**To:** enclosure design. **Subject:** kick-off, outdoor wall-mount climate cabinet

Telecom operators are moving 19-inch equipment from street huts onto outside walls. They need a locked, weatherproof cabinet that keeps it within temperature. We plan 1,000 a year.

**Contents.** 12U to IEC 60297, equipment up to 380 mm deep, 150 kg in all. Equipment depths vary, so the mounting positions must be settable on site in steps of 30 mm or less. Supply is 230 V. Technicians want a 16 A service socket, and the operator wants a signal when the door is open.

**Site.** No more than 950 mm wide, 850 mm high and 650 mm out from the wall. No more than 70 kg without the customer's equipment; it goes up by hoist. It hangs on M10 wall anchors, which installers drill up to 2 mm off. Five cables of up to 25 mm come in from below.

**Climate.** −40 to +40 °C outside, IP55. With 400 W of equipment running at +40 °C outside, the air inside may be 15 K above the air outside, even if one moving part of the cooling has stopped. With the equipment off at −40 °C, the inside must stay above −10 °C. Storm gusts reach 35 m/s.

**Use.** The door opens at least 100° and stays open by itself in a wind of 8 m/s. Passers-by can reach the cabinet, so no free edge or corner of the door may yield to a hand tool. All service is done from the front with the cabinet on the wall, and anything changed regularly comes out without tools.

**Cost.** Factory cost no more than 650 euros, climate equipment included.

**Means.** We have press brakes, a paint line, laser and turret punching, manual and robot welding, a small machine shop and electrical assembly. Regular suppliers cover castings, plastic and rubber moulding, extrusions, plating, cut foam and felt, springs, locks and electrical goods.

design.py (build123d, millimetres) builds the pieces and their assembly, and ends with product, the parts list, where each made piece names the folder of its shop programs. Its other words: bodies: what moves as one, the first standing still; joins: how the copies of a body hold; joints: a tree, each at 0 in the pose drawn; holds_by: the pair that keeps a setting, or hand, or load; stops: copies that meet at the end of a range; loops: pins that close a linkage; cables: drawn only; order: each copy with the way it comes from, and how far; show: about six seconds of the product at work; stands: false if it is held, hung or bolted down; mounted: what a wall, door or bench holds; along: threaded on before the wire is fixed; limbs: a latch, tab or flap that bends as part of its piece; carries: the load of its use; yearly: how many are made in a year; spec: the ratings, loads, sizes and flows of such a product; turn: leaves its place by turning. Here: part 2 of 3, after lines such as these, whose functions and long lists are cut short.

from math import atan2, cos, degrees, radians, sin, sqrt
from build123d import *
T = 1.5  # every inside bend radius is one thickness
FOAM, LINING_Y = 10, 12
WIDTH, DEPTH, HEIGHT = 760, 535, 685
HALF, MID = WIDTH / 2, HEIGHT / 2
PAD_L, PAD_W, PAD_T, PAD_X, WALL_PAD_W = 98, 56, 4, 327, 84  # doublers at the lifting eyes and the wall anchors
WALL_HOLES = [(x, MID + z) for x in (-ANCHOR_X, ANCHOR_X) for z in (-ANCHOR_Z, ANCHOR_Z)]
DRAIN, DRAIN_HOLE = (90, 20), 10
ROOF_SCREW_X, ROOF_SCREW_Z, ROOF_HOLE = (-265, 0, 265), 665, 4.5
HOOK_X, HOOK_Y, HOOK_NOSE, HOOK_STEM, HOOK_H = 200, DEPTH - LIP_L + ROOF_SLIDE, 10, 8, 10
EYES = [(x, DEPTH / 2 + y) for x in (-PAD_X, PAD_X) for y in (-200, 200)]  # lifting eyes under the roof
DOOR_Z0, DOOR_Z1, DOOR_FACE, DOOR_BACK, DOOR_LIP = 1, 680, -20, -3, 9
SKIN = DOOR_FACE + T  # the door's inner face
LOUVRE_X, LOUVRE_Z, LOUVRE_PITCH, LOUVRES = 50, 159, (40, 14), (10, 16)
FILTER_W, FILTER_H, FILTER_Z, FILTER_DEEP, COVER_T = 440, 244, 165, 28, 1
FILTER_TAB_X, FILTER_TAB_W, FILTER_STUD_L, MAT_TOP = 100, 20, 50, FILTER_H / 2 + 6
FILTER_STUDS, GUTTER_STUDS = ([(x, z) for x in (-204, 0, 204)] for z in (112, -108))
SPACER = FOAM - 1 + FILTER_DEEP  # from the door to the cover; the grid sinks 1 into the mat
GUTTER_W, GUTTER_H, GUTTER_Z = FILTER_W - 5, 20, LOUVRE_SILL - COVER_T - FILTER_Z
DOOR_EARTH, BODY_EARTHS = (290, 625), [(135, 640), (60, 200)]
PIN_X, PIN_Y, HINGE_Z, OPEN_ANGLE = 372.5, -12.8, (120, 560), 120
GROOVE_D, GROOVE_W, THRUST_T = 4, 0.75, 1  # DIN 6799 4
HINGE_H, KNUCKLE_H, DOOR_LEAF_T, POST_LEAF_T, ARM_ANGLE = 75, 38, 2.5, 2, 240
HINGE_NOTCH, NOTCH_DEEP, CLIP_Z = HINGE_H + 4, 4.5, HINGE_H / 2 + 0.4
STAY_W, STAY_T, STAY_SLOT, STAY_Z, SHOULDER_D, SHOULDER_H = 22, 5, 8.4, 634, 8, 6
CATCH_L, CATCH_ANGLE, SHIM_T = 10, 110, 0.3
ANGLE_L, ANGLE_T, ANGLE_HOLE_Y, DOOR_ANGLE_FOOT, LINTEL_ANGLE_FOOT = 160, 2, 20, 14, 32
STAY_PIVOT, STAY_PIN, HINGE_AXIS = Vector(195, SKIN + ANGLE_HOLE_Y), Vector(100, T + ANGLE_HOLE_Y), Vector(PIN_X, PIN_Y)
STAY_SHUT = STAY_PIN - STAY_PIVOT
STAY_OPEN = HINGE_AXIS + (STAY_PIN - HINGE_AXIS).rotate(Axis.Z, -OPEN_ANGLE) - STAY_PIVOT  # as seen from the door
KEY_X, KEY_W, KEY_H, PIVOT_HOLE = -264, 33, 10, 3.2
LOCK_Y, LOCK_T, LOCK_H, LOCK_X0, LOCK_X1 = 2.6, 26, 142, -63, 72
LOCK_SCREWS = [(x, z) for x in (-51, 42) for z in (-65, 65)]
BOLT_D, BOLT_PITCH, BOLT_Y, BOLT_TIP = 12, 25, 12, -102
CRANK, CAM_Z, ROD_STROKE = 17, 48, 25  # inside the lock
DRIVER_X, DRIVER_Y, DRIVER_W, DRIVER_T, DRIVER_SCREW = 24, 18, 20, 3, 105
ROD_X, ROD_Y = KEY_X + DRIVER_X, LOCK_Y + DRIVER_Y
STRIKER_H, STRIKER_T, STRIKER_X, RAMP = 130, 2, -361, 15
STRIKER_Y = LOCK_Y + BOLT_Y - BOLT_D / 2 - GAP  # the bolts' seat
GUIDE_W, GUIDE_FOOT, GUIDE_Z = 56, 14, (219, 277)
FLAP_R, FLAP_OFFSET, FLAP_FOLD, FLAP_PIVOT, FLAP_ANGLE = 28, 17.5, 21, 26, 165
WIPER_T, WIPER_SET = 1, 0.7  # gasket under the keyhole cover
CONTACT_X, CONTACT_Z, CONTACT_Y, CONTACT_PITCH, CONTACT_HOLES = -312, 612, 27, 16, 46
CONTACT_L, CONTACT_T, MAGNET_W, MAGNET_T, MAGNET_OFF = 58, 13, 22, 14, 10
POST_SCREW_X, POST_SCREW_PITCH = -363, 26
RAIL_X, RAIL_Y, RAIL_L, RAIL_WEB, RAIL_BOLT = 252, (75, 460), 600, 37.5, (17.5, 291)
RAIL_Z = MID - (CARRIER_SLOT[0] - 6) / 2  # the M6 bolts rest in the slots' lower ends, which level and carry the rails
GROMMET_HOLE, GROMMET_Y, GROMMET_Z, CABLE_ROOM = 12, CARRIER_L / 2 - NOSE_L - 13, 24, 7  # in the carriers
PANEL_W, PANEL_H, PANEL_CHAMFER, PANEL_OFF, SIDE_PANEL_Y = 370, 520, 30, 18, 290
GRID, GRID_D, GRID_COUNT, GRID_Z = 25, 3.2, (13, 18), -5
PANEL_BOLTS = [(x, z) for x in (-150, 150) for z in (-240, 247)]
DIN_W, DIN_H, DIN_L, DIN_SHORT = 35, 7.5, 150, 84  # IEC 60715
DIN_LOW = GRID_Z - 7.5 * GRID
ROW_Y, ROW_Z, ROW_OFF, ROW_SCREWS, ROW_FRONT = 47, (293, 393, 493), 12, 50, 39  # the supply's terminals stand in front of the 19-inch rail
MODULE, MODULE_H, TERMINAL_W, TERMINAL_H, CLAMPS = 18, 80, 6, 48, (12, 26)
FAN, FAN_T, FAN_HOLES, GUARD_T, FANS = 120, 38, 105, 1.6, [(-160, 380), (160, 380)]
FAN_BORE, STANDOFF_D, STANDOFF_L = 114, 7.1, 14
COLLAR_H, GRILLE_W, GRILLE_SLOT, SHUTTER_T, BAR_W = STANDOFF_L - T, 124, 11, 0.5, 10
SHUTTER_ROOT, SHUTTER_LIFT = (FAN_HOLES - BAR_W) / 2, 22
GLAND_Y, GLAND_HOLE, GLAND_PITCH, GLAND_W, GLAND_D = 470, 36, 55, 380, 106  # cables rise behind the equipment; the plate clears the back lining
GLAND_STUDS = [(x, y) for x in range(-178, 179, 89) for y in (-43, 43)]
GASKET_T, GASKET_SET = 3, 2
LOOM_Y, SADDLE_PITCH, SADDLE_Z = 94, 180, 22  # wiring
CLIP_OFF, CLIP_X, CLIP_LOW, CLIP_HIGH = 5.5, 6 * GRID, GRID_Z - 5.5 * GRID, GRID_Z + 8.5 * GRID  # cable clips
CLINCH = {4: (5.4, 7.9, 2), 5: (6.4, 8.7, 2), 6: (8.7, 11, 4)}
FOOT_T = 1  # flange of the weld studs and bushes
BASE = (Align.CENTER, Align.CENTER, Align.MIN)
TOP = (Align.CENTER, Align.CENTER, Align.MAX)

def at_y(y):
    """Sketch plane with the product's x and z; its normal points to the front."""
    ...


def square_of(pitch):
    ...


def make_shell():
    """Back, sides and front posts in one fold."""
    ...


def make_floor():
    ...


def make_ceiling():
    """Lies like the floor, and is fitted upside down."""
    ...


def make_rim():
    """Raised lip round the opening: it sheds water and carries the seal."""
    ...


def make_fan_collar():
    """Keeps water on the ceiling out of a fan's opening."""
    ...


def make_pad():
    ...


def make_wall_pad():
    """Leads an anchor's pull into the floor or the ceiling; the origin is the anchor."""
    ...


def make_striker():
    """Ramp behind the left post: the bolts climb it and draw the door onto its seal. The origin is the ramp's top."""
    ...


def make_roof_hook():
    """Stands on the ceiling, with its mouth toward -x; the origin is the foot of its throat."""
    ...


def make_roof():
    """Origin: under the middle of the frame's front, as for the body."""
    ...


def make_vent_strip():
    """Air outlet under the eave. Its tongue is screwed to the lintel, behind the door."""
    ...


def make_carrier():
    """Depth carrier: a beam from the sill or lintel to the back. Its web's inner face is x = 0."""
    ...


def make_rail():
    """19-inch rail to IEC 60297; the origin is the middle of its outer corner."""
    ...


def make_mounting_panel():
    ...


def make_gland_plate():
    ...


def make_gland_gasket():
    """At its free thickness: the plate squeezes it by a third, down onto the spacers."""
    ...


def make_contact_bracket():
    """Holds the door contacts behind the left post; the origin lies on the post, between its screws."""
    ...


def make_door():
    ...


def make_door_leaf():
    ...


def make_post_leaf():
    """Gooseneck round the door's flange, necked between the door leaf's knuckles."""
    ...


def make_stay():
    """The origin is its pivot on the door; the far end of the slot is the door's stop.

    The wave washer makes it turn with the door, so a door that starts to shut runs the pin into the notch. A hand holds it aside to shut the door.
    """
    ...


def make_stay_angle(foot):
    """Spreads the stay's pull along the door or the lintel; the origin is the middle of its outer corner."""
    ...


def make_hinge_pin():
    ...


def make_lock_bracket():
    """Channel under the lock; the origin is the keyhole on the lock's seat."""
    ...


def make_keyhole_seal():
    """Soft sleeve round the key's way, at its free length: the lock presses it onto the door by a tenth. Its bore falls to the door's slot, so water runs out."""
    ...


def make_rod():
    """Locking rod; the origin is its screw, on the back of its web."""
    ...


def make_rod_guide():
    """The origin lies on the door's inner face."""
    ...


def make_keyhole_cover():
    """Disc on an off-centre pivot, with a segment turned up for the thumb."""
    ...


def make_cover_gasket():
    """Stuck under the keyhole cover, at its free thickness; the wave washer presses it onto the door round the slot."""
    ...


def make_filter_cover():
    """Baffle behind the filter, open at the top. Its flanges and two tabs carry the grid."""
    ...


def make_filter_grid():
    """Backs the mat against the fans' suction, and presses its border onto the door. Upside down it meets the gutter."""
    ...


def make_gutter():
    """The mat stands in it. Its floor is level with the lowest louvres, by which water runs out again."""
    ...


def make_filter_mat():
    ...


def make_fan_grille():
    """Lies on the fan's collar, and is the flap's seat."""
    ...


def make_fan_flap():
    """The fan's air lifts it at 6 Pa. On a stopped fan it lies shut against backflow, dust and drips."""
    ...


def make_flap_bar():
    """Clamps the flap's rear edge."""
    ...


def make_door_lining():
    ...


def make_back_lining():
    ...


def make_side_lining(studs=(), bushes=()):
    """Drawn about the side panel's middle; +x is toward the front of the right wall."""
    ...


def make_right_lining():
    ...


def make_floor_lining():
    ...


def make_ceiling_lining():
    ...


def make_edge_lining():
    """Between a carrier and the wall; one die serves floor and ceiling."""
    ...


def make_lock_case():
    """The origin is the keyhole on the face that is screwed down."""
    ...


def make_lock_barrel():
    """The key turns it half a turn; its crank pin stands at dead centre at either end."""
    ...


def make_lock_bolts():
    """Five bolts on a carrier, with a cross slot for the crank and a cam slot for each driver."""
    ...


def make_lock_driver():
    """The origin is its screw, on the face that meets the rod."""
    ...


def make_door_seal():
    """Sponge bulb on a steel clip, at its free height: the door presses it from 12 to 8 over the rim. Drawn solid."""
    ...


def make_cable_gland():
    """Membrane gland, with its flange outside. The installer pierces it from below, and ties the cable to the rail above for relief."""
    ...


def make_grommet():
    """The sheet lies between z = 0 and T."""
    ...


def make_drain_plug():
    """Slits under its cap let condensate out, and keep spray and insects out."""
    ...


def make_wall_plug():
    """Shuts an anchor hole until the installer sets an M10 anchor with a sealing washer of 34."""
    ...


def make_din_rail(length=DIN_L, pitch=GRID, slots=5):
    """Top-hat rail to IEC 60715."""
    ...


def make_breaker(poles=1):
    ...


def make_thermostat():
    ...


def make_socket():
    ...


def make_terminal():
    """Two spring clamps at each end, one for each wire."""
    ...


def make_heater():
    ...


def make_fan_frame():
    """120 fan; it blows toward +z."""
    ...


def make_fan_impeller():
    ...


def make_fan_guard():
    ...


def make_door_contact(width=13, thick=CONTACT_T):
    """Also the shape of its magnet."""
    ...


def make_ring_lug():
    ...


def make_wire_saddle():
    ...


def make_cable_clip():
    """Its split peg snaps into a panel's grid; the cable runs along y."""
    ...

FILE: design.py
# ---------------------------------------------------------------- bought: fasteners

def pan_screw(d, length, head_d, head_h):
    with BuildPart() as screw:
        Cylinder(head_d / 2, head_h, align=BASE)
        fillet(screw.edges().sort_by(Axis.Z)[-1], head_h / 2)
        Cylinder(d / 2, length, align=TOP)
        with Locations((0, 0, head_h)), PolarLocations(0, 2, angular_range=180):
            Box(d, d / 5, head_h, mode=Mode.SUBTRACT)
    return screw.part

def make_fan_screw():
    """ISO 4762 M4 x 45."""
    with BuildPart() as screw:
        Cylinder(3.5, 4, align=BASE)
        Cylinder(2, 45, align=TOP)
        with BuildSketch(Plane.XY.offset(4)):
            RegularPolygon(1.5, 6, major_radius=False)
        extrude(amount=-2.2, mode=Mode.SUBTRACT)
    return screw.part


def shoulder_screw(d, length, shoulder_d, shoulder_h, head_d, head_h):
    """DIN 923; the origin is its shoulder's seat."""
    with BuildPart() as screw:
        Cylinder(d / 2, length, align=TOP)
        Cylinder(shoulder_d / 2, shoulder_h, align=BASE)
        with Locations((0, 0, shoulder_h)):
            Cylinder(head_d / 2, head_h, align=BASE)
        chamfer(screw.edges().sort_by(Axis.Z)[-1], 0.4)
        with Locations((0, 0, shoulder_h + head_h)):
            Box(head_d + 1, d / 4, head_h, mode=Mode.SUBTRACT)
    return screw.part


def hex_bolt(d, length, flats, head_h):
    with BuildPart() as bolt:
        with BuildSketch():
            RegularPolygon(flats / 2, 6, major_radius=False)
        extrude(amount=head_h)
        Cylinder(d / 2, length, align=TOP)
    return bolt.part


def hex_nut(d, flats, height):
    with BuildPart() as nut:
        with BuildSketch():
            RegularPolygon(flats / 2, 6, major_radius=False)
            Circle(d / 2, mode=Mode.SUBTRACT)
        extrude(amount=height)
    return nut.part


def ring(bore, outside, height):
    with BuildPart() as part:
        Cylinder(outside / 2, height, align=BASE)
        Hole(bore / 2)
    return part.part


def clinch_nut(d):
    hole, body, height = CLINCH[d]
    with BuildPart() as nut:
        Cylinder(body / 2, height, align=BASE)
        Cylinder(hole / 2, 0.9, align=TOP)
        Hole(d / 2)
    return nut.part


def make_blind_nut():
    """Self-clinching nut M4 with a closed end."""
    with BuildPart() as nut:
        add(clinch_nut(4))
        Cylinder(CLINCH[4][0] / 2, 10, align=BASE)
        Cylinder(2, 7, align=BASE, mode=Mode.SUBTRACT)
    return nut.part


def make_weld_nut():
    """DIN 929 M8, with its pilot."""
    with BuildPart() as nut:
        add(hex_nut(8, 14, 6.5))
        Cylinder(5.2, 0.9, align=TOP)
        Hole(4)
    return nut.part


def clinch_stud(d, length):
    with BuildPart() as stud:
        Cylinder(d / 2, length, align=BASE)
    return stud.part


def weld_stud(*steps, bore=None):
    """Stud or tapped bush to ISO 13918, with its welding flange; each step is a diameter and its height."""
    with BuildPart() as stud:
        for d, height in ((steps[0][0] + 1.5, FOOT_T), *steps):
            Cylinder(d / 2, height, align=BASE)
        if bore:
            with Locations((0, 0, FOOT_T)):
                Cylinder(bore / 2, height, align=BASE, mode=Mode.SUBTRACT)
    return stud.part


def make_wing_nut():
    with BuildPart() as nut:
        Cone(5, 4, 6.5, align=BASE)
        with BuildSketch(Plane.XZ):
            Polygon((3, 2), (12.5, 7), (12.5, 11.5), (8.5, 13), (3, 6.5), align=None)
            mirror(about=Plane.YZ)
        extrude(amount=1, both=True)
        Hole(2.5)
    return nut.part


def make_circlip():
    with BuildPart() as clip:
        add(ring(GROOVE_D, 9, 0.7))
        with Locations((-5, 0)):
            Box(10, 3.3, 2, mode=Mode.SUBTRACT)
    return clip.part


def make_eye_bolt():
    """DIN 580 M8."""
    with BuildPart() as eye:
        Cylinder(10, 6, align=BASE)
        Cylinder(4, 13, align=TOP)
        with Locations((0, 0, 18.5)):
            Torus(14, 4, rotation=(90, 0, 0))
    return eye.part


# ---------------------------------------------------------------- places
# Each place's z axis points the way that a piece's top or a screw's head does.

FRONT, BACK, DOWN, TURNED = Rot(90, 0, 0), Rot(-90, 0, 0), Rot(0, 180, 0), Rot(0, 0, 180)
WALL_X, CEILING_Z = HALF - T, HEIGHT - T


def up(places, z):
    return [p * Pos(0, 0, z) for p in places]


def spots(places, points, z=0):
    return [p * Pos(x, y, z) for p in places for x, y in points]


def clipped(row, *widths):
    """Devices side by side on a row, from its front end."""
    return [row * Pos(ROW_FRONT - sum(widths[:i]) - w / 2, 0) for i, w in enumerate(widths)]


def right_wall(y, z):
    return Pos(WALL_X, y, z) * Rot(0, 0, -90) * FRONT


def in_door(x, z):
    return Pos(x, SKIN, z) * TURNED * FRONT


# Back
walls = [Pos(0, DEPTH - T, MID) * FRONT, right_wall(SIDE_PANEL_Y, MID), Pos(-WALL_X, SIDE_PANEL_Y, MID) * Rot(0, 0, 90) * FRONT]
ceiling = Pos(0, 0, HEIGHT) * DOWN
carriers = [end * Pos(0, DEPTH / 2, T) * side * Pos(RAIL_X, 0) for end in (Pos(), ceiling) for side in (Pos(), TURNED)]
rails = [Pos(0, y, RAIL_Z) * end * side * Pos(RAIL_X, 0) for y, end in zip(RAIL_Y, (Pos(), TURNED)) for side in (Pos(), DOWN)]
rail_bolts = [p * Pos(0, RAIL_BOLT[0], s * RAIL_BOLT[1]) * Rot(0, 90, 0) for p in rails for s in (-1, 1)]
panel_bolts = spots(walls, PANEL_BOLTS)
din_rails = spots(walls, [(0, DIN_LOW)], PANEL_OFF + T) + spots(walls[2:], [(0, DIN_LOW + 12 * GRID)], PANEL_OFF + T)
heaters = up(din_rails[1:3], DIN_H)
rows = [right_wall(ROW_Y, z) for z in ROW_Z]
row_screws = spots(rows, [(s * ROW_SCREWS / 2, 0) for s in (-1, 1)])
supply_row, control_row, socket_row = up(rows, ROW_OFF + DIN_H)
*breakers, live_in, neutral_in, earth_in, heater_live, heater_earth = clipped(supply_row, MODULE, MODULE, *[TERMINAL_W] * 5)
thermostats = spots([control_row], [(s * MODULE, 0) for s in (1, -1)])
spare_rail = walls[1] * Pos(4 * GRID, GRID_Z + 2.5 * GRID, PANEL_OFF + T)  # nearer the door than the heater, out of its warm air
fan_thermostats = [thermostats[0], spare_rail * Pos(0, 0, DIN_H)]  # in parallel: either one runs both fans
socket, fan_live, fan_neutral, socket_earth = clipped(socket_row, 3 * MODULE, *[TERMINAL_W] * 3)
alarm_terminals = spots(din_rails[3:], [(i * TERMINAL_W - DIN_L / 2, 0) for i in (1, 2)], DIN_H)  # on the left wall, away from the mains
fans = [Pos(x, y, CEILING_Z - FAN_T) for x, y in FANS]
fan_screws = spots(fans, square_of(FAN_HOLES))
grilles = up(fans, FAN_T + STANDOFF_L)
guard_screws = [p * Pos(x, y, 2 * T + SHUTTER_T if y > 0 else T) for p in grilles for x, y in square_of(FAN_HOLES)]
gland_plate = Pos(0, GLAND_Y, T + GASKET_SET)
gland_studs = spots([Pos(0, GLAND_Y)], GLAND_STUDS)
eyes = [Pos(x, y, HEIGHT) for x, y in EYES]
anchors = [Pos(x, DEPTH - T, z) * FRONT * (TURNED if z > MID else Pos()) for x, z in WALL_HOLES]
bracket_screws = spots([Pos(POST_SCREW_X, 0, CONTACT_Z) * FRONT], [(0, s * POST_SCREW_PITCH / 2) for s in (-1, 1)])
saddles = [Pos(i * SADDLE_PITCH, T, SADDLE_Z) * BACK * Rot(0, 0, 90) for i in (-1, 0, 1)]
clips = spots(walls[1:2], [(CLIP_X, CLIP_LOW), *[(i * CLIP_X, CLIP_HIGH) for i in (1, 0, -1)]], PANEL_OFF + T) + spots(walls[2:], [(-CLIP_X, CLIP_HIGH)], PANEL_OFF + T)
grommets = [carriers[i] * Pos(T, s * GROMMET_Y, GROMMET_Z) * Rot(0, -90, 0) for i, s in ((0, -1), (1, 1), (3, -1))]
lintel_screws = [Pos(x, 0, ROOF_SCREW_Z) * FRONT for x in ROOF_SCREW_X]
contacts = [Pos(CONTACT_X + s * CONTACT_PITCH / 2, CONTACT_Y, CONTACT_Z) * FRONT for s in (-1, 1)]
contact_holes = [(0, s * CONTACT_HOLES / 2) for s in (-1, 1)]
magnet = in_door(CONTACT_X, CONTACT_Z)
hinges = [Pos(PIN_X, PIN_Y, z) for z in HINGE_Z]
stay_screws = [Pos(STAY_PIVOT) * Pos(0, 0, STAY_Z), Pos(STAY_PIN) * Pos(0, 0, STAY_Z + SHOULDER_H) * DOWN]
STAY_TURN = [degrees(atan2(v.Y, v.X)) for v in (STAY_SHUT, STAY_OPEN)]
lock = Pos(KEY_X, LOCK_Y, MID)
lock_screws = spots([lock * FRONT], LOCK_SCREWS)
rod_ends = [Pos(ROD_X, 0, MID) * end for end in (Pos(), DOWN)]
rods = [p * Pos(0, ROD_Y, DRIVER_SCREW - ROD_STROKE) for p in rod_ends]
pivot = Pos(KEY_X, DOOR_FACE, MID + FLAP_PIVOT) * FRONT
cover = pivot * Pos(0, 0, WIPER_SET) * Rot(0, 0, FLAP_ANGLE)
filter_place = in_door(LOUVRE_X, FILTER_Z)
filter_studs = spots([filter_place], FILTER_STUDS)
gutter_studs = spots([filter_place], GUTTER_STUDS)
earths = [in_door(*DOOR_EARTH)] + [right_wall(y, z) for y, z in BODY_EARTHS]
EARTH_SEAT = 12  # lugs stand clear of the insulation
lugs = [p * Pos(0, 0, EARTH_SEAT + 1) * Rot(0, 0, angle) for p, angle in zip(earths, (0, 0, 180))]

if __name__ == "__main__":
    bolt_m6, nut_m6, clinch = hex_bolt(6, 12, 10, 4), hex_nut(6, 10, 5.2), {d: clinch_nut(d) for d in CLINCH}
    rail, carrier, panel, rod, guide = make_rail(), make_carrier(), make_mounting_panel(), make_rod(), make_rod_guide()
    assembly = Compound(children=[
        make_shell(),  # Shell-1
        make_floor(),  # Floor-1
        ceiling * make_ceiling(),  # Ceiling-1
        Pos(0, T, MID) * FRONT * make_rim(),  # Rim-1
        Pos(0, 0, MID) * FRONT * make_door_seal(),  # Door seal-1
        make_roof(),  # Roof-1
        make_vent_strip(),  # Vent strip-1

        *[Pos(s * HOOK_X, HOOK_Y, HEIGHT) * Rot(0, 0, 90) * FRONT * make_roof_hook() for s in (-1, 1)],  # Roof hook

        Pos(STRIKER_X, STRIKER_Y, MID) * make_striker(),  # Striker-1
        *[p * make_pad() for p in eyes],  # Pad
        *[p * make_wall_pad() for p in anchors],  # Wall pad
        Pos(*DRAIN, T) * make_drain_plug(),  # Drain plug-1
        *[p * make_wall_plug() for p in up(anchors, PAD_T)],  # Wall plug
        *[p * make_fan_collar() for p in up(fans, FAN_T + T)],  # Fan collar
        *[p * carrier for p in carriers],  # Carrier
        *[p * rail for p in rails],  # Rail
        *[p * panel for p in up(walls, PANEL_OFF)],  # Mounting panel
        walls[0] * make_back_lining(),  # Back lining-1
        walls[1] * make_right_lining(),  # Right lining-1
        walls[2] * Pos(0, 0, FOAM) * DOWN * make_side_lining(),  # Left lining-1
        Pos(0, 0, T) * make_floor_lining(),  # Floor lining-1
        ceiling * Pos(0, 0, T) * make_ceiling_lining(),  # Ceiling lining-1
        *[p * Pos(-RAIL_X, 0) * make_edge_lining() for p in carriers],  # Edge lining
        gland_plate * make_gland_plate(),  # Gland plate-1
        Pos(0, GLAND_Y, T + (GASKET_SET - GASKET_T) / 2) * make_gland_gasket(),  # Gland gasket-1
        *[gland_plate * p * Pos(0, 0, T) * DOWN * make_cable_gland() for p in GridLocations(GLAND_PITCH, 0, 6, 1)],  # Cable gland
        Pos(POST_SCREW_X, T, CONTACT_Z) * make_contact_bracket(),  # Contact bracket-1
        *[p * make_door_contact() for p in contacts],  # Door contact
        *[p * make_din_rail() for p in din_rails],  # DIN rail
        *[p * make_din_rail(DIN_SHORT, ROW_SCREWS / 2, 3) for p in [*up(rows, ROW_OFF), spare_rail]],  # Short DIN rail
        breakers[0] * make_breaker(2),  # Socket breaker-1
        breakers[1] * make_breaker(),  # Climate breaker-1
        *[p * make_thermostat() for p in fan_thermostats],  # Fan thermostat
        thermostats[1] * make_thermostat(),  # Heating thermostat-1
        socket * make_socket(),  # Socket-1
        *[p * make_terminal() for p in (live_in, neutral_in, *alarm_terminals, heater_live, fan_live, fan_neutral)],  # Terminal
        *[p * make_terminal() for p in (earth_in, socket_earth, heater_earth)],  # Earth terminal
        *[p * make_heater() for p in heaters],  # Heater
        *[p * make_fan_frame() for p in fans],  # Fan
        *[p * make_fan_impeller() for p in fans],  # Fan impeller
        *[p * make_fan_guard() for p in up(fans, -GUARD_T)],  # Fan guard
        *[p * make_fan_grille() for p in grilles],  # Fan grille
        *[p * make_fan_flap() for p in up(grilles, T)],  # Fan flap
        *[p * make_flap_bar() for p in spots(grilles, [(0, FAN_HOLES / 2)], T + SHUTTER_T)],  # Flap bar
        *[p * make_wire_saddle() for p in saddles],  # Wire saddle
        *[p * Rot(0, 0, 90) * make_cable_clip() for p in clips],  # Cable clip
        *[p * make_grommet() for p in grommets],  # Grommet
        make_door(),  # Door-1
        *[p * make_door_leaf() for p in hinges],  # Door leaf
        *[p * make_post_leaf() for p in hinges],  # Post leaf
        *[p * make_hinge_pin() for p in hinges],  # Hinge pin
        *[p * ring(6.2, 10, THRUST_T) for p in up(hinges, KNUCKLE_H / 2)],  # Hinge washer
        stay_screws[0] * Pos(0, 0, SHIM_T) * Rot(0, 0, STAY_TURN[0]) * make_stay(),  # Stay-1
        stay_screws[0] * ring(8.1, 14, SHIM_T),  # Stay shim-1
        stay_screws[0] * Pos(0, 0, SHIM_T + STAY_T) * ring(8.4, 16, 0.5),  # Stay washer-1
        Pos(STAY_PIVOT.X, SKIN, STAY_Z) * DOWN * make_stay_angle(DOOR_ANGLE_FOOT),  # Door angle-1
        Pos(STAY_PIN.X, T, STAY_Z + SHOULDER_H) * make_stay_angle(LINTEL_ANGLE_FOOT),  # Lintel angle-1
        lock * make_lock_bracket(),  # Lock bracket-1
        in_door(KEY_X, MID) * Pos(0, 0, -0.6) * make_keyhole_seal(),  # Keyhole seal-1
        lock * make_lock_case(),  # Lock case-1
        lock * DOWN * make_lock_barrel(),  # Lock barrel-1
        lock * Pos(2 * CRANK, 0) * make_lock_bolts(),  # Lock bolts-1
        *[p * make_lock_driver() for p in rods],  # Lock driver
        *[p * rod for p in rods],  # Rod
        *[p * Pos(0, SKIN, z) * DOWN * guide for p in rod_ends for z in GUIDE_Z],  # Rod guide
        cover * make_keyhole_cover(),  # Keyhole cover-1
        cover * Pos(0, 0, -WIPER_T) * make_cover_gasket(),  # Cover gasket-1
        at_y(SKIN + FOAM).location * make_door_lining(),  # Door lining-1
        Pos(LOUVRE_X, SKIN, FILTER_Z + GUTTER_Z) * make_gutter(),  # Gutter-1
        filter_place * make_filter_mat(),  # Filter mat-1
        filter_place * Pos(0, 0, FOAM - 1) * make_filter_grid(),  # Filter grid-1
        Pos(LOUVRE_X, SKIN + SPACER + COVER_T, FILTER_Z) * make_filter_cover(),  # Filter cover-1
        magnet * Pos(0, 0, MAGNET_OFF) * make_door_contact(MAGNET_W, MAGNET_T),  # Magnet-1
        *[p * make_ring_lug() for p in lugs],  # Ring lug
        *[p * ring(8.4, 20, 1) for p in up(eyes, PAD_T)],  # Eye washer
        *[p * make_eye_bolt() for p in up(eyes, PAD_T + 1)],  # Eye bolt
        *[p * Pos(0, 0, -T) * DOWN * make_weld_nut() for p in eyes],  # Weld nut
        *[p * weld_stud((10, PANEL_OFF), bore=6) for p in panel_bolts],  # Panel bush
        *[p * ring(6.4, 11, 1) for p in up(panel_bolts, PANEL_OFF + T)],  # Panel washer
        *[p * bolt_m6 for p in up(panel_bolts, PANEL_OFF + T + 1)],  # Panel bolt
        *[p * Pos(0, 0, -T) * DOWN * clinch[6] for p in rail_bolts],  # Rail nut
        *[p * ring(6.1, 14, 1.3) for p in up(rail_bolts, T)],  # Rail washer
        *[p * bolt_m6 for p in up(rail_bolts, T + 1.3)],  # Rail bolt
        *[p * pan_screw(4.2, 9.5, 8, 3.5) for p in spots(din_rails, [(s * 2 * GRID, 0) for s in (-1, 1)], 1) + spots([spare_rail], [(s * GRID, 0) for s in (-1, 1)], 1)],  # DIN rail screw
        *[p * weld_stud((8, ROW_OFF), bore=4) for p in row_screws],  # Row bush
        *[p * pan_screw(4, 8, 8, 3.1) for p in up(row_screws, ROW_OFF + 1)],  # Row screw
        *[p * ring(4, STANDOFF_D, STANDOFF_L) for p in up(fan_screws, FAN_T)],  # Fan standoff
        *[p * DOWN * make_fan_screw() for p in up(fan_screws, -GUARD_T)],  # Fan screw
        *[p * pan_screw(4, 8, 8, 3.1) for p in guard_screws],  # Guard screw
        *[p * clinch_stud(5, 12) for p in gland_studs],  # Gland stud
        *[p * ring(5.3, 10, GASKET_SET) for p in up(gland_studs, T)],  # Gland spacer
        *[p * ring(5.3, 10, 1) for p in spots([gland_plate], GLAND_STUDS, T)],  # Gland washer
        *[p * hex_nut(5, 8, 4.7) for p in spots([gland_plate], GLAND_STUDS, T + 1)],  # Gland nut
        *[p * DOWN * make_blind_nut() for p in up(lintel_screws, -T)],  # Lintel nut
        *[p * ring(4.3, 8, 0.5) for p in up(lintel_screws, T)],  # Lintel washer
        *[p * pan_screw(4, 8, 8, 3.1) for p in up(lintel_screws, T + 0.5)],  # Lintel screw
        *[p * ring(3.2, 7, 0.5) for p in bracket_screws],  # Bracket washer
        *[p * pan_screw(2.9, 6.5, 5.6, 2.4) for p in up(bracket_screws, 0.5)],  # Bracket screw
        *[p * pan_screw(2.9, 19, 5.6, 2.4) for p in spots(contacts, contact_holes, CONTACT_T)],  # Contact screw
        *[p * weld_stud((6, MAGNET_OFF), bore=3) for p in spots([magnet], contact_holes)],  # Magnet bush
        *[p * pan_screw(3, 20, 5.6, 2.4) for p in spots([magnet], contact_holes, MAGNET_OFF + MAGNET_T)],  # Magnet screw
        *[p * end * Pos(0, 0, CLIP_Z) * make_circlip() for p in hinges for end in (TURNED, DOWN)],  # Circlip
        *[p * shoulder_screw(6, 9, SHOULDER_D, SHOULDER_H, 13, 3.1) for p in stay_screws],  # Stay screw
        *[p * DOWN * hex_nut(6, 10, 7) for p in up(stay_screws, -ANGLE_T)],  # Stay nut
        *[p * clinch[5] for p in up(lock_screws, T)],  # Lock nut
        *[p * DOWN * pan_screw(5, 30, 9.5, 3.7) for p in up(lock_screws, -LOCK_T)],  # Lock screw
        *[p * FRONT * Pos(0, 0, T) * clinch[5] for p in rods],  # Rod nut
        *[p * BACK * Pos(0, 0, DRIVER_T) * pan_screw(5, 8, 9.5, 3.7) for p in rods],  # Rod screw
        cover * Pos(0, 0, T) * ring(4.3, 9, 0.5),  # Wave washer-1
        pivot * shoulder_screw(3, 4.5, 4, 3, 7, 1.8),  # Pivot screw-1
        pivot * Pos(0, 0, -T) * DOWN * ring(3.2, 6, 0.4),  # Pivot washer-1
        pivot * Pos(0, 0, -T - 0.4) * DOWN * hex_nut(3, 5.5, 2.4),  # Pivot nut-1
        *[p * weld_stud((5, FILTER_STUD_L)) for p in filter_studs],  # Filter stud
        *[p * ring(5.3, 10, SPACER - FOOT_T) for p in up(filter_studs, FOOT_T)],  # Filter spacer
        *[p * clinch_stud(5, 12) for p in up(gutter_studs, SPACER - COVER_T)],  # Gutter stud
        *[p * make_wing_nut() for p in up(filter_studs + gutter_studs, SPACER + COVER_T)],  # Wing nut
        *[p * weld_stud((12, EARTH_SEAT), (6, 24)) for p in earths],  # Earth stud
        *[p * ring(6.4, 11, 1) for p in up(earths, EARTH_SEAT)],  # Toothed washer
        *[p * nut_m6 for p in up(earths, EARTH_SEAT + 2)],  # Earth nut
    ])


def copies(name, last, first=1):
    return [f"{name}-{i}" for i in range(first, last + 1)]


def made(folder, material="steel DC01", finish="#d3d6d4 paint"):  # RAL 7035
    return {"folder": folder, "material": material, "finish": finish}


def bought(name, material, finish, **more):
    return {"bought": name, "material": material, "finish": finish, **more}


def threaded(name, d, pitch, z0, z1, male, material="mild steel S235", finish="zinc steel"):
    return bought(name, material, finish, threads=[{"male": male, "d": d, "pitch": pitch, "from": [0, 0, z0], "to": [0, 0, z1]}])


ZINC, WHITE = ("galvanised steel DX51D", "zinc steel"), ("PC V0", "#f0f0ec plastic")
LINING = ("foam", "#9b9d9e plastic")  # foil-faced, self-adhesive polyethylene foam
FELT = ("felt", "#3a3a3a plastic")  # open polyester filter fleece
LOCK = "three-point lever lock with five bolts"
FAN_NAME = "fan 120 x 38 230 V 20 W 95 CFM 80 Pa, for a plug-on cord"

pieces = {
    "Shell": made("shell"), "Floor": made("floor"), "Ceiling": made("ceiling"), "Rim": made("rim"),
    "Roof": made("roof"), "Vent strip": made("vent_strip"), "Carrier": made("carrier"), "Door": made("door"),
    "Door leaf": made("door_leaf", "structural steel S355"), "Post leaf": made("post_leaf", "structural steel S355"),
    "Stay": made("stay", "stainless steel 304", "stainless steel"), "Door angle": made("door_angle"), "Lintel angle": made("lintel_angle"),
    "Pad": made("pad", "mild steel S235"), "Wall pad": made("wall_pad", "mild steel S235"), "Roof hook": made("roof_hook", "mild steel S235"),
    "Striker": made("striker", "stainless steel 304", "stainless steel"), "Gutter": made("gutter"), "Filter grid": made("filter_grid"),
    "Fan grille": made("fan_grille", *ZINC), "Flap bar": made("flap_bar", *ZINC), "Fan flap": made("fan_flap", "silicone", "black rubber"),
    "Fan collar": made("fan_collar"), "Lock bracket": made("lock_bracket"),
    "Rod": made("rod"), "Rod guide": made("rod_guide"), "Keyhole cover": made("keyhole_cover"),
    "Filter cover": made("filter_cover"), "Hinge pin": made("hinge_pin", "stainless steel 303", "stainless steel"),
    "Rail": made("rail", *ZINC), "Mounting panel": made("mounting_panel", *ZINC),
    "Gland plate": made("gland_plate", *ZINC), "Contact bracket": made("contact_bracket", *ZINC),
    "Gland gasket": made("gland_gasket", "foam", "black rubber"), "Cover gasket": made("cover_gasket", "foam", "black rubber"),  # closed-cell EPDM sponge
    "Keyhole seal": made("keyhole_seal", "rubber EPDM", "black rubber"), "Filter mat": made("filter_mat", *FELT),
    "Back lining": made("back_lining", *LINING), "Left lining": made("left_lining", *LINING),
    "Right lining": made("right_lining", *LINING), "Floor lining": made("floor_lining", *LINING),
    "Ceiling lining": made("ceiling_lining", *LINING), "Door lining": made("door_lining", *LINING),
    "Edge lining": made("edge_lining", *LINING),
    "Door seal": bought("EPDM sponge clip-on edge seal with a hollow bulb, 60 N/m, 2.6 m, joined to a loop", "foam", "black rubber", grams=300),
    "Cable gland": bought("membrane cable gland IP55 for a 36 hole", "rubber EPDM", "#b4b6b5 plastic"),
    "Wall plug": bought("blanking plug for a 16 hole", "rubber EPDM", "#b4b6b5 plastic"),
    "Drain plug": bought("condensate drain plug IP55 for a 10 hole", "rubber EPDM", "#b4b6b5 plastic"),
    "Grommet": bought("open grommet 7 for a 12 hole", "rubber EPDM", "black rubber"),
    "Cable clip": bought("push-in cable clip 7 for a 3.2 hole", "PA6 V0", "white plastic", flexible=True),
    "Hinge washer": bought("thrust washer 6.2 x 10 x 1", "acetal (POM)", "black plastic"),

    "Stay shim": bought("shim ring DIN 988 8 x 14 x 0.3", "stainless steel 304", "stainless steel"),
    "Wire saddle": bought("self-adhesive wire saddle 19 x 30", "PA6 V0", "white plastic"),
    "Lock case": bought(LOCK, "mild steel S235", "#77766f paint", grams=900),
    "Lock barrel": bought(LOCK, "mild steel S235", "blackened steel"),
    "Lock bolts": bought(LOCK, "steel C45", "chrome", grams=450),
    "Lock driver": bought(LOCK, "mild steel S235", "#77766f paint"),
    "DIN rail": bought("DIN rail 35 x 7.5 x 150", *ZINC), "Short DIN rail": bought("DIN rail 35 x 7.5 x 84", *ZINC),
    "Socket breaker": bought("residual-current circuit breaker (RCBO) 1P+N 230 V 16 A 30 mA", *WHITE, grams=130),
    "Climate breaker": bought("circuit breaker 230 V 6 A, curve C", *WHITE, grams=100),
    "Fan thermostat": bought("thermostat 230 V 10 A, closes above 35 C", *WHITE, grams=70),
    "Heating thermostat": bought("thermostat 230 V 16 A, closes below 5 C", *WHITE, grams=70),

    "Socket": bought("DIN rail socket 230 V 16 A, earthed", *WHITE, grams=90),
    "Terminal": bought("push-in terminal block 4 mm2, four clamps", "PA6 V0", "grey plastic"),
    "Earth terminal": bought("push-in earth terminal block 4 mm2, four clamps", "PA6 V0", "#b5c832 plastic"),  # it grips the rail, and is the row's end stop
    "Heater": bought("PTC heater 230 V 150 W with thermal cut-out", "aluminium 6063-T6", "aluminium", grams=500),
    "Fan": bought(FAN_NAME, "PBT-GF30 V0", "black plastic", grams=400),
    "Fan impeller": bought(FAN_NAME, "PBT-GF30 V0", "black plastic", grams=120),
    "Fan guard": bought("wire finger guard 120", "mild steel S235", "chrome"),
    "Door contact": bought("reed door contact 24 V 0.5 A", "ABS", "white plastic"),  # closes within 20 of its magnet, untouched
    "Magnet": bought("magnet for door contacts", "ABS", "white plastic"),
    "Ring lug": bought("ring lug M6", "copper", "copper"),
    "Eye bolt": threaded("eye bolt DIN 580 M8", 8, 1.25, 0, -13, True),
    "Weld nut": threaded("weld nut DIN 929 M8", 8, 1.25, 0, 6.5, False),
    "Panel bush": threaded("weld-on bush ISO 13918 M6 x 18", 6, 1, FOOT_T, PANEL_OFF, False),
    "Row bush": threaded("weld-on bush ISO 13918 M4 x 12", 4, 0.7, FOOT_T, ROW_OFF, False),
    "Magnet bush": threaded("weld-on bush ISO 13918 M3 x 10", 3, 0.5, FOOT_T, MAGNET_OFF, False),
    "Filter stud": threaded("weld-on stud ISO 13918 M5 x 50", 5, 0.8, FOOT_T, FILTER_STUD_L, True),
    "Earth stud": threaded("weld-on earth stud M6 with collar", 6, 1, EARTH_SEAT, 24, True),
    "Pivot screw": threaded("shoulder screw DIN 923 M3 x 3", 3, 0.5, 0, -4.5, True, "stainless steel 304", "stainless steel"),
    "Stay screw": threaded("shoulder screw DIN 923 M6 x 6", 6, 1, 0, -9, True, "stainless steel 304", "stainless steel"),
    "Lintel nut": threaded("blind self-clinching nut M4", 4, 0.7, -0.9, 7, False),
    "Filter spacer": bought("spacer 5.3 x 10 x 36", "PA6", "white plastic"),
    "Gland spacer": bought("spacer 5.3 x 10 x 2", "mild steel S235", "zinc steel"),
    "Eye washer": bought("bonded sealing washer 8.4 x 20", "mild steel S235", "zinc steel"),
    # Teeth bite through the coat: they lock the screws, and earth the rails, the roof, the panels and the gland plate.
    "Rail washer": bought("toothed contact washer NF E 25-511 M6", "spring steel", "zinc steel"),
    "Lintel washer": bought("toothed washer DIN 6798 M4", "spring steel", "zinc steel"),
    "Pivot washer": bought("toothed washer DIN 6798 M3", "spring steel", "zinc steel"),
    "Gland washer": bought("toothed washer DIN 6798 M5", "spring steel", "zinc steel"),
    **{name: bought("toothed washer DIN 6798 M6", "spring steel", "zinc steel") for name in ("Toothed washer", "Panel washer")},
    # The screws of lock, rods, fans and guards have a locking patch on their threads
    **{name: {"bought": size} for size, names in {
        "ISO4017 M6x12": ["Panel bolt", "Rail bolt"], "ISO7040 M6": ["Stay nut"], "NYLON M3": ["Bracket washer"],
        "CLINCH M6": ["Rail nut"], "CLINCH M5": ["Lock nut", "Rod nut"], "STANDOFF M4x14": ["Fan standoff"],
        "ISO7045 M3x20": ["Magnet screw"], "ISO7045 M4x8": ["Row screw", "Lintel screw", "Guard screw"],
        "ISO4762 M4x45": ["Fan screw"], "ISO7045 M5x8": ["Rod screw"], "ISO7045 M5x30": ["Lock screw"],
        "TAPPING 4.2x9.5": ["DIN rail screw"], "TAPPING 2.9x6.5": ["Bracket screw"], "TAPPING 2.9x19": ["Contact screw"],
        "STUD M5x12": ["Gland stud", "Gutter stud"], "ISO4032 M5": ["Gland nut"], "ISO4032 M6": ["Earth nut"], "ISO4032 M3": ["Pivot nut"], "DIN315 M5": ["Wing nut"],
        "DIN137 M4": ["Wave washer"], "DIN137 M8": ["Stay washer"], "DIN6799 4": ["Circlip"]}.items() for name in names},
}


def joined(names, host, kind):
    return [[host, name, kind] for name in names]


def put(names, way=None, travel=60):
    names = [names] if isinstance(names, str) else names
    return {"put": names, "from": way, "travel": travel} if way else {"put": names}


def led(names, *path):
    """Brought to its place by several moves, which are listed from the place outward."""
    return {"put": [names] if isinstance(names, str) else names, "path": list(path)}


def at(place):
    return list(place.position)


def entry(place, x, y, z):
    """A wire's end in an upper or lower entry, and the point where it has come clear."""
    return [(place * Pos(x, y + out * y / abs(y), z)).position for out in (-1, 9)]


def wire(colour, start, end, via=(), d=2.4):
    points = [*start, *map(Vector, via), *end[::-1]]
    ways = [(b - a).normalized() for a, b in zip(points, points[1:])]
    ways = [(a + b).normalized() for a, b in zip(ways[:1] + ways, ways + ways[-1:])]
    return {"d": d, "finish": f"{colour} plastic", "through": [["frame", list(p), list(way)] for p, way in zip(points, ways)]}


def loom(colour, start, end, lane, d=2.4):
    """A wire that runs up or down behind the rows of devices."""
    x, y = 352 - 4 * (lane // 2), LOOM_Y + 4 * (lane % 2)
    a, b = Vector(x, y, start[1].Z), Vector(x, y, end[1].Z)
    step = (b - a).normalized() * 15
    return wire(colour, start, end, [a, a + step, b - step, b], d)


def sheathed(route, *cores, d=6.5, core_d=2.4):
    """A cable whose cores leave its sheath at either end of the route."""
    wires = [wire(*core, route, core_d) for core in cores]
    run = wires[0]["through"][2:-2]
    for core in wires:
        core["through"][2:-2] = run
    return [*wires, {"d": d, "finish": "black plastic", "through": run}]


def through(place, axis, reach=12):
    """Two points on the way through a clip or a grommet."""
    return [(place * Pos(Vector(axis) * s * reach)).position for s in (-1, 1)]


def wiring():
    """The supply comes to the lower clamps of the first three terminals."""
    def module(place, pole, side):
        return entry(place, pole * MODULE, side * MODULE_H / 2, 20)

    def clamp(place, side, number=0):
        return entry(place, 0, side * TERMINAL_H / 2, CLAMPS[number])

    def arch(colour, start, end):
        return wire(colour, start, end, [start[1] + Vector(0, 0, 18)], socket_d)

    live, neutral, earth = "#6b3d1e", "#1f55b5", "#7fbf2a"
    bond_d, socket_d = 4, 3.4  # 4 mm2 to the studs, 2.5 mm2 for 16 A; the rest is 1 mm2, for 6 A
    socket_breaker, climate_breaker, fan_stat, heat_stat = breakers + thermostats
    wires = [
        arch(live, clamp(live_in, 1, 1), module(socket_breaker, 0.25, 1)),
        arch(neutral, clamp(neutral_in, 1), module(socket_breaker, -0.25, 1)),
        arch(live, clamp(live_in, 1), module(climate_breaker, 0, 1)),
        loom(live, module(socket_breaker, 0.25, -1), module(socket, 1, -1), 0, socket_d),
        loom(neutral, module(socket_breaker, -0.25, -1), module(socket, -1, -1), 1, socket_d),
        arch(earth, clamp(socket_earth, 1), module(socket, 0, 1)),
        loom(earth, clamp(earth_in, 1), clamp(socket_earth, -1), 2, socket_d),
        wire(earth, clamp(heater_earth, -1), entry(lugs[2], 0, -21, 2.5), d=bond_d),
        loom(live, module(climate_breaker, 0, -1), module(heat_stat, 0.5, -1), 3),
        wire(live, module(heat_stat, 0.5, -1), module(fan_stat, 0.5, -1)),
        loom(live, module(heat_stat, -0.5, 1), clamp(heater_live, 1), 4),
        wire(live, module(fan_stat, -0.5, 1), clamp(fan_live, -1)),
        wire(live, module(fan_stat, 0.5, -1), module(fan_thermostats[1], 0.5, -1), [(325, 45, 342), (325, 100, 342)]),
        wire(live, module(fan_thermostats[1], -0.5, 1), clamp(fan_live, -1, 1), [(325, 100, 452)]),
        loom(neutral, clamp(neutral_in, 1, 1), clamp(fan_neutral, -1), 5),
    ]
    low, *high, left_clip = [through(p * Pos(0, 0, CLIP_OFF), X) for p in clips]
    right_hole, left_hole, top_hole = [through(p, Z) for p in grommets]

    # Heaters in parallel, joined behind the sill
    feeds = [(live, clamp(heater_live, -1, 1)), (neutral, clamp(neutral_in, -1, 1)), (earth, clamp(heater_earth, -1, 1))]
    right, onward, left = ([entry(heaters[i], x, -72, z) for x in (-10, 0, 10)] for i, z in ((0, 10), (0, 20), (1, 20)))
    wires += sheathed([(335, 68, 238), *low[::-1], (345, 215, 140), (342, 268, 58)], *[(*feed, end) for feed, end in zip(feeds, right)])
    route = [(332, 270, 45), (320, 90, 22), *right_hole, *map(at, up(saddles[::-1], 24)), *left_hole[::-1], (-320, 90, 22), (-332, 270, 45)]
    wires += sheathed(route, *zip((live, neutral, earth), onward, left))

    # Fans in parallel, on a plug-on cord
    left, right = ([entry(p, x, FAN / 2, 14) for x in (-6, 6)] for p in fans)
    route = [(338, 85, 546), *[p for clip in high for p in clip[::-1]], (330, 488, 620), *top_hole, (185, 478, 660)]
    wires += sheathed(route, (live, clamp(fan_live, 1, 1), right[1]), (neutral, clamp(fan_neutral, 1, 1), right[0]), d=6)
    wires += sheathed([(x, 468, 660) for x in (135, -135)], *zip((neutral, live), right, left), d=6)

    # Door contacts in series; their 24 V lead stays on the left wall
    ends = [[entry(p, x, -CONTACT_L / 2, 6) for x in (-4, 4)] for p in contacts]
    wires.append(wire("white", ends[0][1], ends[1][0], d=1.5))
    route = [(-322, 35, 558), *left_clip, (-342, 222, 505)]
    wires += sheathed(route, *[("white", end, clamp(p, 1)) for end, p in zip((ends[0][0], ends[1][1]), alarm_terminals)], d=4.5, core_d=1.5)

    bond = wire(earth, entry(lugs[1], 0, -21, 2.5), entry(lugs[0], 0, -21, 2.5), [(292, 80, 525), (280, 20, 500)], d=bond_d)  # slack for the door
    for point in bond["through"][-2:]:
        point[0] = "door"
    return wires + [bond]


X, Y, Z, NX, NY, NZ = [1, 0, 0], [0, 1, 0], [0, 0, 1], [-1, 0, 0], [0, -1, 0], [0, 0, -1]
OUT = [0, -650, 0]  # through the opening

product = {
    "name": "Outdoor wall-mount climate cabinet, 12U",
    "yearly": 1000,
    "pieces": pieces,
    "bodies": {
        "frame": ["Shell-1"],
        "door": ["Door-1", "Lock bracket-1", "Lock case-1", "Door lining-1", "Gutter-1", "Filter mat-1", "Filter grid-1", "Filter cover-1", "Magnet-1",
                 "Wave washer-1", "Pivot screw-1", "Pivot washer-1", "Pivot nut-1", "Keyhole seal-1", "Door angle-1", "Stay screw-1", "Stay nut-1",
                 "Stay shim-1", "Stay washer-1", "Earth stud-1", "Toothed washer-1", "Ring lug-1", "Earth nut-1",
                 *copies("Door leaf", 2), *copies("Rod guide", 4), *copies("Lock nut", 4), *copies("Lock screw", 4), *copies("Magnet bush", 2),
                 *copies("Magnet screw", 2), *copies("Filter stud", 3), *copies("Gutter stud", 3), *copies("Filter spacer", 3), *copies("Wing nut", 6)],
        "stay": ["Stay-1"],
        "cover": ["Keyhole cover-1", "Cover gasket-1"],
        "barrel": ["Lock barrel-1"],
        "bolts": ["Lock bolts-1"],
        "upper rod": ["Lock driver-1", "Rod-1", "Rod nut-1", "Rod screw-1"],
        "lower rod": ["Lock driver-2", "Rod-2", "Rod nut-2", "Rod screw-2"],
        "left impeller": ["Fan impeller-1"],
        "right impeller": ["Fan impeller-2"],
    },
    "joins": [
        # Body, rim, collars, pads and gutter are seam welded; studs and bushes stud welded; weld nuts projection welded; the rest stitch or plug welded.
        *joined(["Floor-1", "Ceiling-1", "Rim-1", "Striker-1", *copies("Carrier", 4), *copies("Post leaf", 2), *copies("Wall pad", 4), *copies("Panel bush", 12), *copies("Row bush", 6), *copies("Earth stud", 3, 2)], "Shell-1", "weld"),
        *joined(["Rim-1", "Wall pad-1", "Wall pad-3", *copies("Carrier", 2)], "Floor-1", "weld"),
        *joined(["Rim-1", "Lintel angle-1", "Wall pad-2", "Wall pad-4", *copies("Pad", 4), *copies("Roof hook", 2), *copies("Carrier", 4, 3), *copies("Weld nut", 4), *copies("Fan collar", 2)], "Ceiling-1", "weld"),
        ["Vent strip-1", "Roof-1", "weld"], ["Filter grid-1", "Filter cover-1", "weld"],
        *joined(["Lock bracket-1", "Door angle-1", "Gutter-1", "Earth stud-1", *copies("Door leaf", 2), *copies("Rod guide", 4), *copies("Filter stud", 3), *copies("Magnet bush", 2)], "Door-1", "weld"),
        # Clinch parts go into holes of their shank's size and hold by the sheet that flows into their groove
        *joined(copies("Fan standoff", 8) + copies("Lintel nut", 3), "Ceiling-1", "press"),
        *joined(copies("Gland stud", 10), "Floor-1", "press"),
        *joined(copies("Gutter stud", 3), "Gutter-1", "press"),
        *joined(copies("Lock nut", 4), "Lock bracket-1", "press"),
        *[[f"Rail nut-{i + 1}", f"Rail-{i // 2 + 1}", "press"] for i in range(8)],
        *[[f"Rod nut-{i}", f"Rod-{i}", "press"] for i in (1, 2)],
        *joined(["Back lining-1", "Left lining-1", "Right lining-1"], "Shell-1", "glue"),
        *joined(["Floor lining-1", *copies("Edge lining", 2)], "Floor-1", "glue"),
        *joined(["Ceiling lining-1", *copies("Edge lining", 4, 3)], "Ceiling-1", "glue"),
        ["Door lining-1", "Door-1", "glue"], ["Cover gasket-1", "Keyhole cover-1", "glue"],
        *joined(copies("Wire saddle", 3), "Floor-1", "glue"),
        *[[f"Wall plug-{i}", f"Wall pad-{i}", "press"] for i in range(1, 5)],
        ["Drain plug-1", "Floor-1", "press"], *[[f"Grommet-{i}", f"Carrier-{k}", "snap"] for i, k in ((1, 1), (2, 2), (3, 4))],
        *joined(copies("Cable clip", 4), "Mounting panel-2", "snap"), ["Cable clip-5", "Mounting panel-3", "snap"],
        ["Door seal-1", "Rim-1", "clamp"],  # by its own steel clip
        *joined(copies("Cable gland", 6), "Gland plate-1", "snap"),
        *joined(["Socket breaker-1", "Climate breaker-1", "Earth terminal-1", "Earth terminal-3", "Terminal-5", *copies("Terminal", 2)], "Short DIN rail-1", "snap"),
        *joined(["Fan thermostat-1", "Heating thermostat-1"], "Short DIN rail-2", "snap"), ["Fan thermostat-2", "Short DIN rail-4", "snap"],
        *joined(["Socket-1", "Earth terminal-2", *copies("Terminal", 7, 6)], "Short DIN rail-3", "snap"),
        *joined(copies("Terminal", 4, 3), "DIN rail-4", "snap"),
        ["Heater-1", "DIN rail-2", "snap"], ["Heater-2", "DIN rail-3", "snap"],
    ],
    "joints": [
        {"name": "door", "type": "hinge", "on": "frame", "moves": "door", "at": [PIN_X, PIN_Y, MID], "axis": Z, "range": [0, OPEN_ANGLE]},
        {"name": "stay", "type": "hinge", "on": "door", "moves": "stay", "at": at(stay_screws[0]), "axis": NZ, "range": [0, STAY_TURN[0] - STAY_TURN[1]]},
        {"name": "cover", "type": "hinge", "on": "door", "moves": "cover", "at": at(pivot), "axis": NY, "holds_by": ["Wave washer-1", "Keyhole cover-1"]},
        {"name": "key", "type": "hinge", "on": "door", "moves": "barrel", "at": at(lock), "axis": Y, "range": [0, 180]},
        {"name": "bolts", "type": "slide", "on": "door", "moves": "bolts", "at": at(lock), "axis": NX, "range": [0, 2 * CRANK]},
        {"name": "upper rod", "type": "slide", "on": "door", "moves": "upper rod", "at": at(rods[0]), "axis": Z, "range": [0, ROD_STROKE]},
        {"name": "lower rod", "type": "slide", "on": "door", "moves": "lower rod", "at": at(rods[1]), "axis": NZ, "range": [0, ROD_STROKE]},
        *[{"name": f"{side} fan", "type": "hinge", "on": "frame", "moves": f"{side} impeller", "at": at(p), "axis": Z} for side, p in zip(("left", "right"), fans)],
    ],
    "loops": [
        {"between": ["stay", "frame"], "type": "slot", "at": at(stay_screws[1] * Pos(0, 0, SHOULDER_H / 2)), "axis": Z, "along": list(STAY_SHUT.normalized())},
        {"between": ["bolts", "barrel"], "type": "slot", "at": at(lock * Pos(CRANK, BOLT_Y, 0)), "axis": Y, "along": Z},
        *[{"between": ["bolts", name], "type": "slot", "at": at(lock * Pos(DRIVER_X, BOLT_Y, s * (CAM_Z - ROD_STROKE))), "axis": Y, "along": [2 * CRANK, 0, s * ROD_STROKE]}
          for name, s in (("upper rod", 1), ("lower rod", -1))],
    ],
    "stops": [{"joint": "door", "at": OPEN_ANGLE, "between": ["Stay-1", "Stay screw-2"]}],
    "limbs": [{"name": f"{side} flap", "of": f"Fan flap-{i + 1}", "box": [[-GRILLE_W, -GRILLE_W, -1], [GRILLE_W, SHUTTER_ROOT, 1]],
               "at": at(grilles[i] * Pos(0, SHUTTER_ROOT, T + SHUTTER_T)), "axis": NX, "range": [0, SHUTTER_LIFT]} for i, side in enumerate(("left", "right"))],
    "cables": wiring(),
    "order": [
        {"group": "ceiling", "steps": [
            put("Ceiling-1"), put(copies("Weld nut", 4) + copies("Carrier", 4, 3), NZ, 100), put(copies("Pad", 4) + copies("Roof hook", 2) + copies("Fan collar", 2), Z),
            put(copies("Fan standoff", 8), NZ), put(copies("Lintel nut", 3), Y, 12)]},
        {"group": "floor", "steps": [put("Floor-1"), put(copies("Gland stud", 10), NZ), put(copies("Carrier", 2), Z, 100)]},
        put("Shell-1"),
        put("Striker-1", Y), put(copies("Panel bush", 4) + copies("Wall pad", 4), NY), put(copies("Panel bush", 8, 5) + copies("Row bush", 6) + copies("Earth stud", 3, 2), NX), put(copies("Panel bush", 12, 9), X),
        put("@floor", NZ, 100), put("@ceiling", Z, 100), put(["Rim-1", *copies("Post leaf", 2)], NY), led("Lintel angle-1", [0, 10, 0], [0, 0, -80], OUT),
        # Each weldment is zinc phosphated and powder coated before anything soft or plated goes on; threads, earth points and the striker are masked.
        put(["Floor lining-1", *copies("Edge lining", 2)], Z, 100), put(["Ceiling lining-1", *copies("Edge lining", 4, 3)], NZ, 100),
        put("Back lining-1", NY, 600), put("Right lining-1", NX, 60), put("Left lining-1", X, 60),
        put(copies("Wall plug", 4), NY), led(copies("Wire saddle", 3), [0, 0, 60], OUT), led("Drain plug-1", [0, 0, 60], OUT),
        put(["Grommet-1", "Grommet-3"], NX, 20), put("Grommet-2", X, 20),
        put("Gland gasket-1", Z), put(copies("Gland spacer", 10), Z),
        {"group": "entry", "steps": [put("Gland plate-1"), put(copies("Cable gland", 6), NZ)]},
        put("@entry", Z), put(copies("Gland washer", 10), Z), put(copies("Gland nut", 10), Z),
        put(copies("Eye washer", 4), Z), put(copies("Eye bolt", 4), Z),
        put("Mounting panel-1", NY), put(copies("Panel washer", 4), NY), put(copies("Panel bolt", 4), NY), put("DIN rail-1", NY), put(copies("DIN rail screw", 2), NY),
        put(["Mounting panel-2", *copies("Short DIN rail", 3)], NX), put(copies("Panel washer", 8, 5), NX), put(copies("Panel bolt", 8, 5) + copies("Row screw", 6), NX),
        put(["DIN rail-2", "Short DIN rail-4"], NX), put(copies("DIN rail screw", 4, 3) + copies("DIN rail screw", 10, 9), NX),
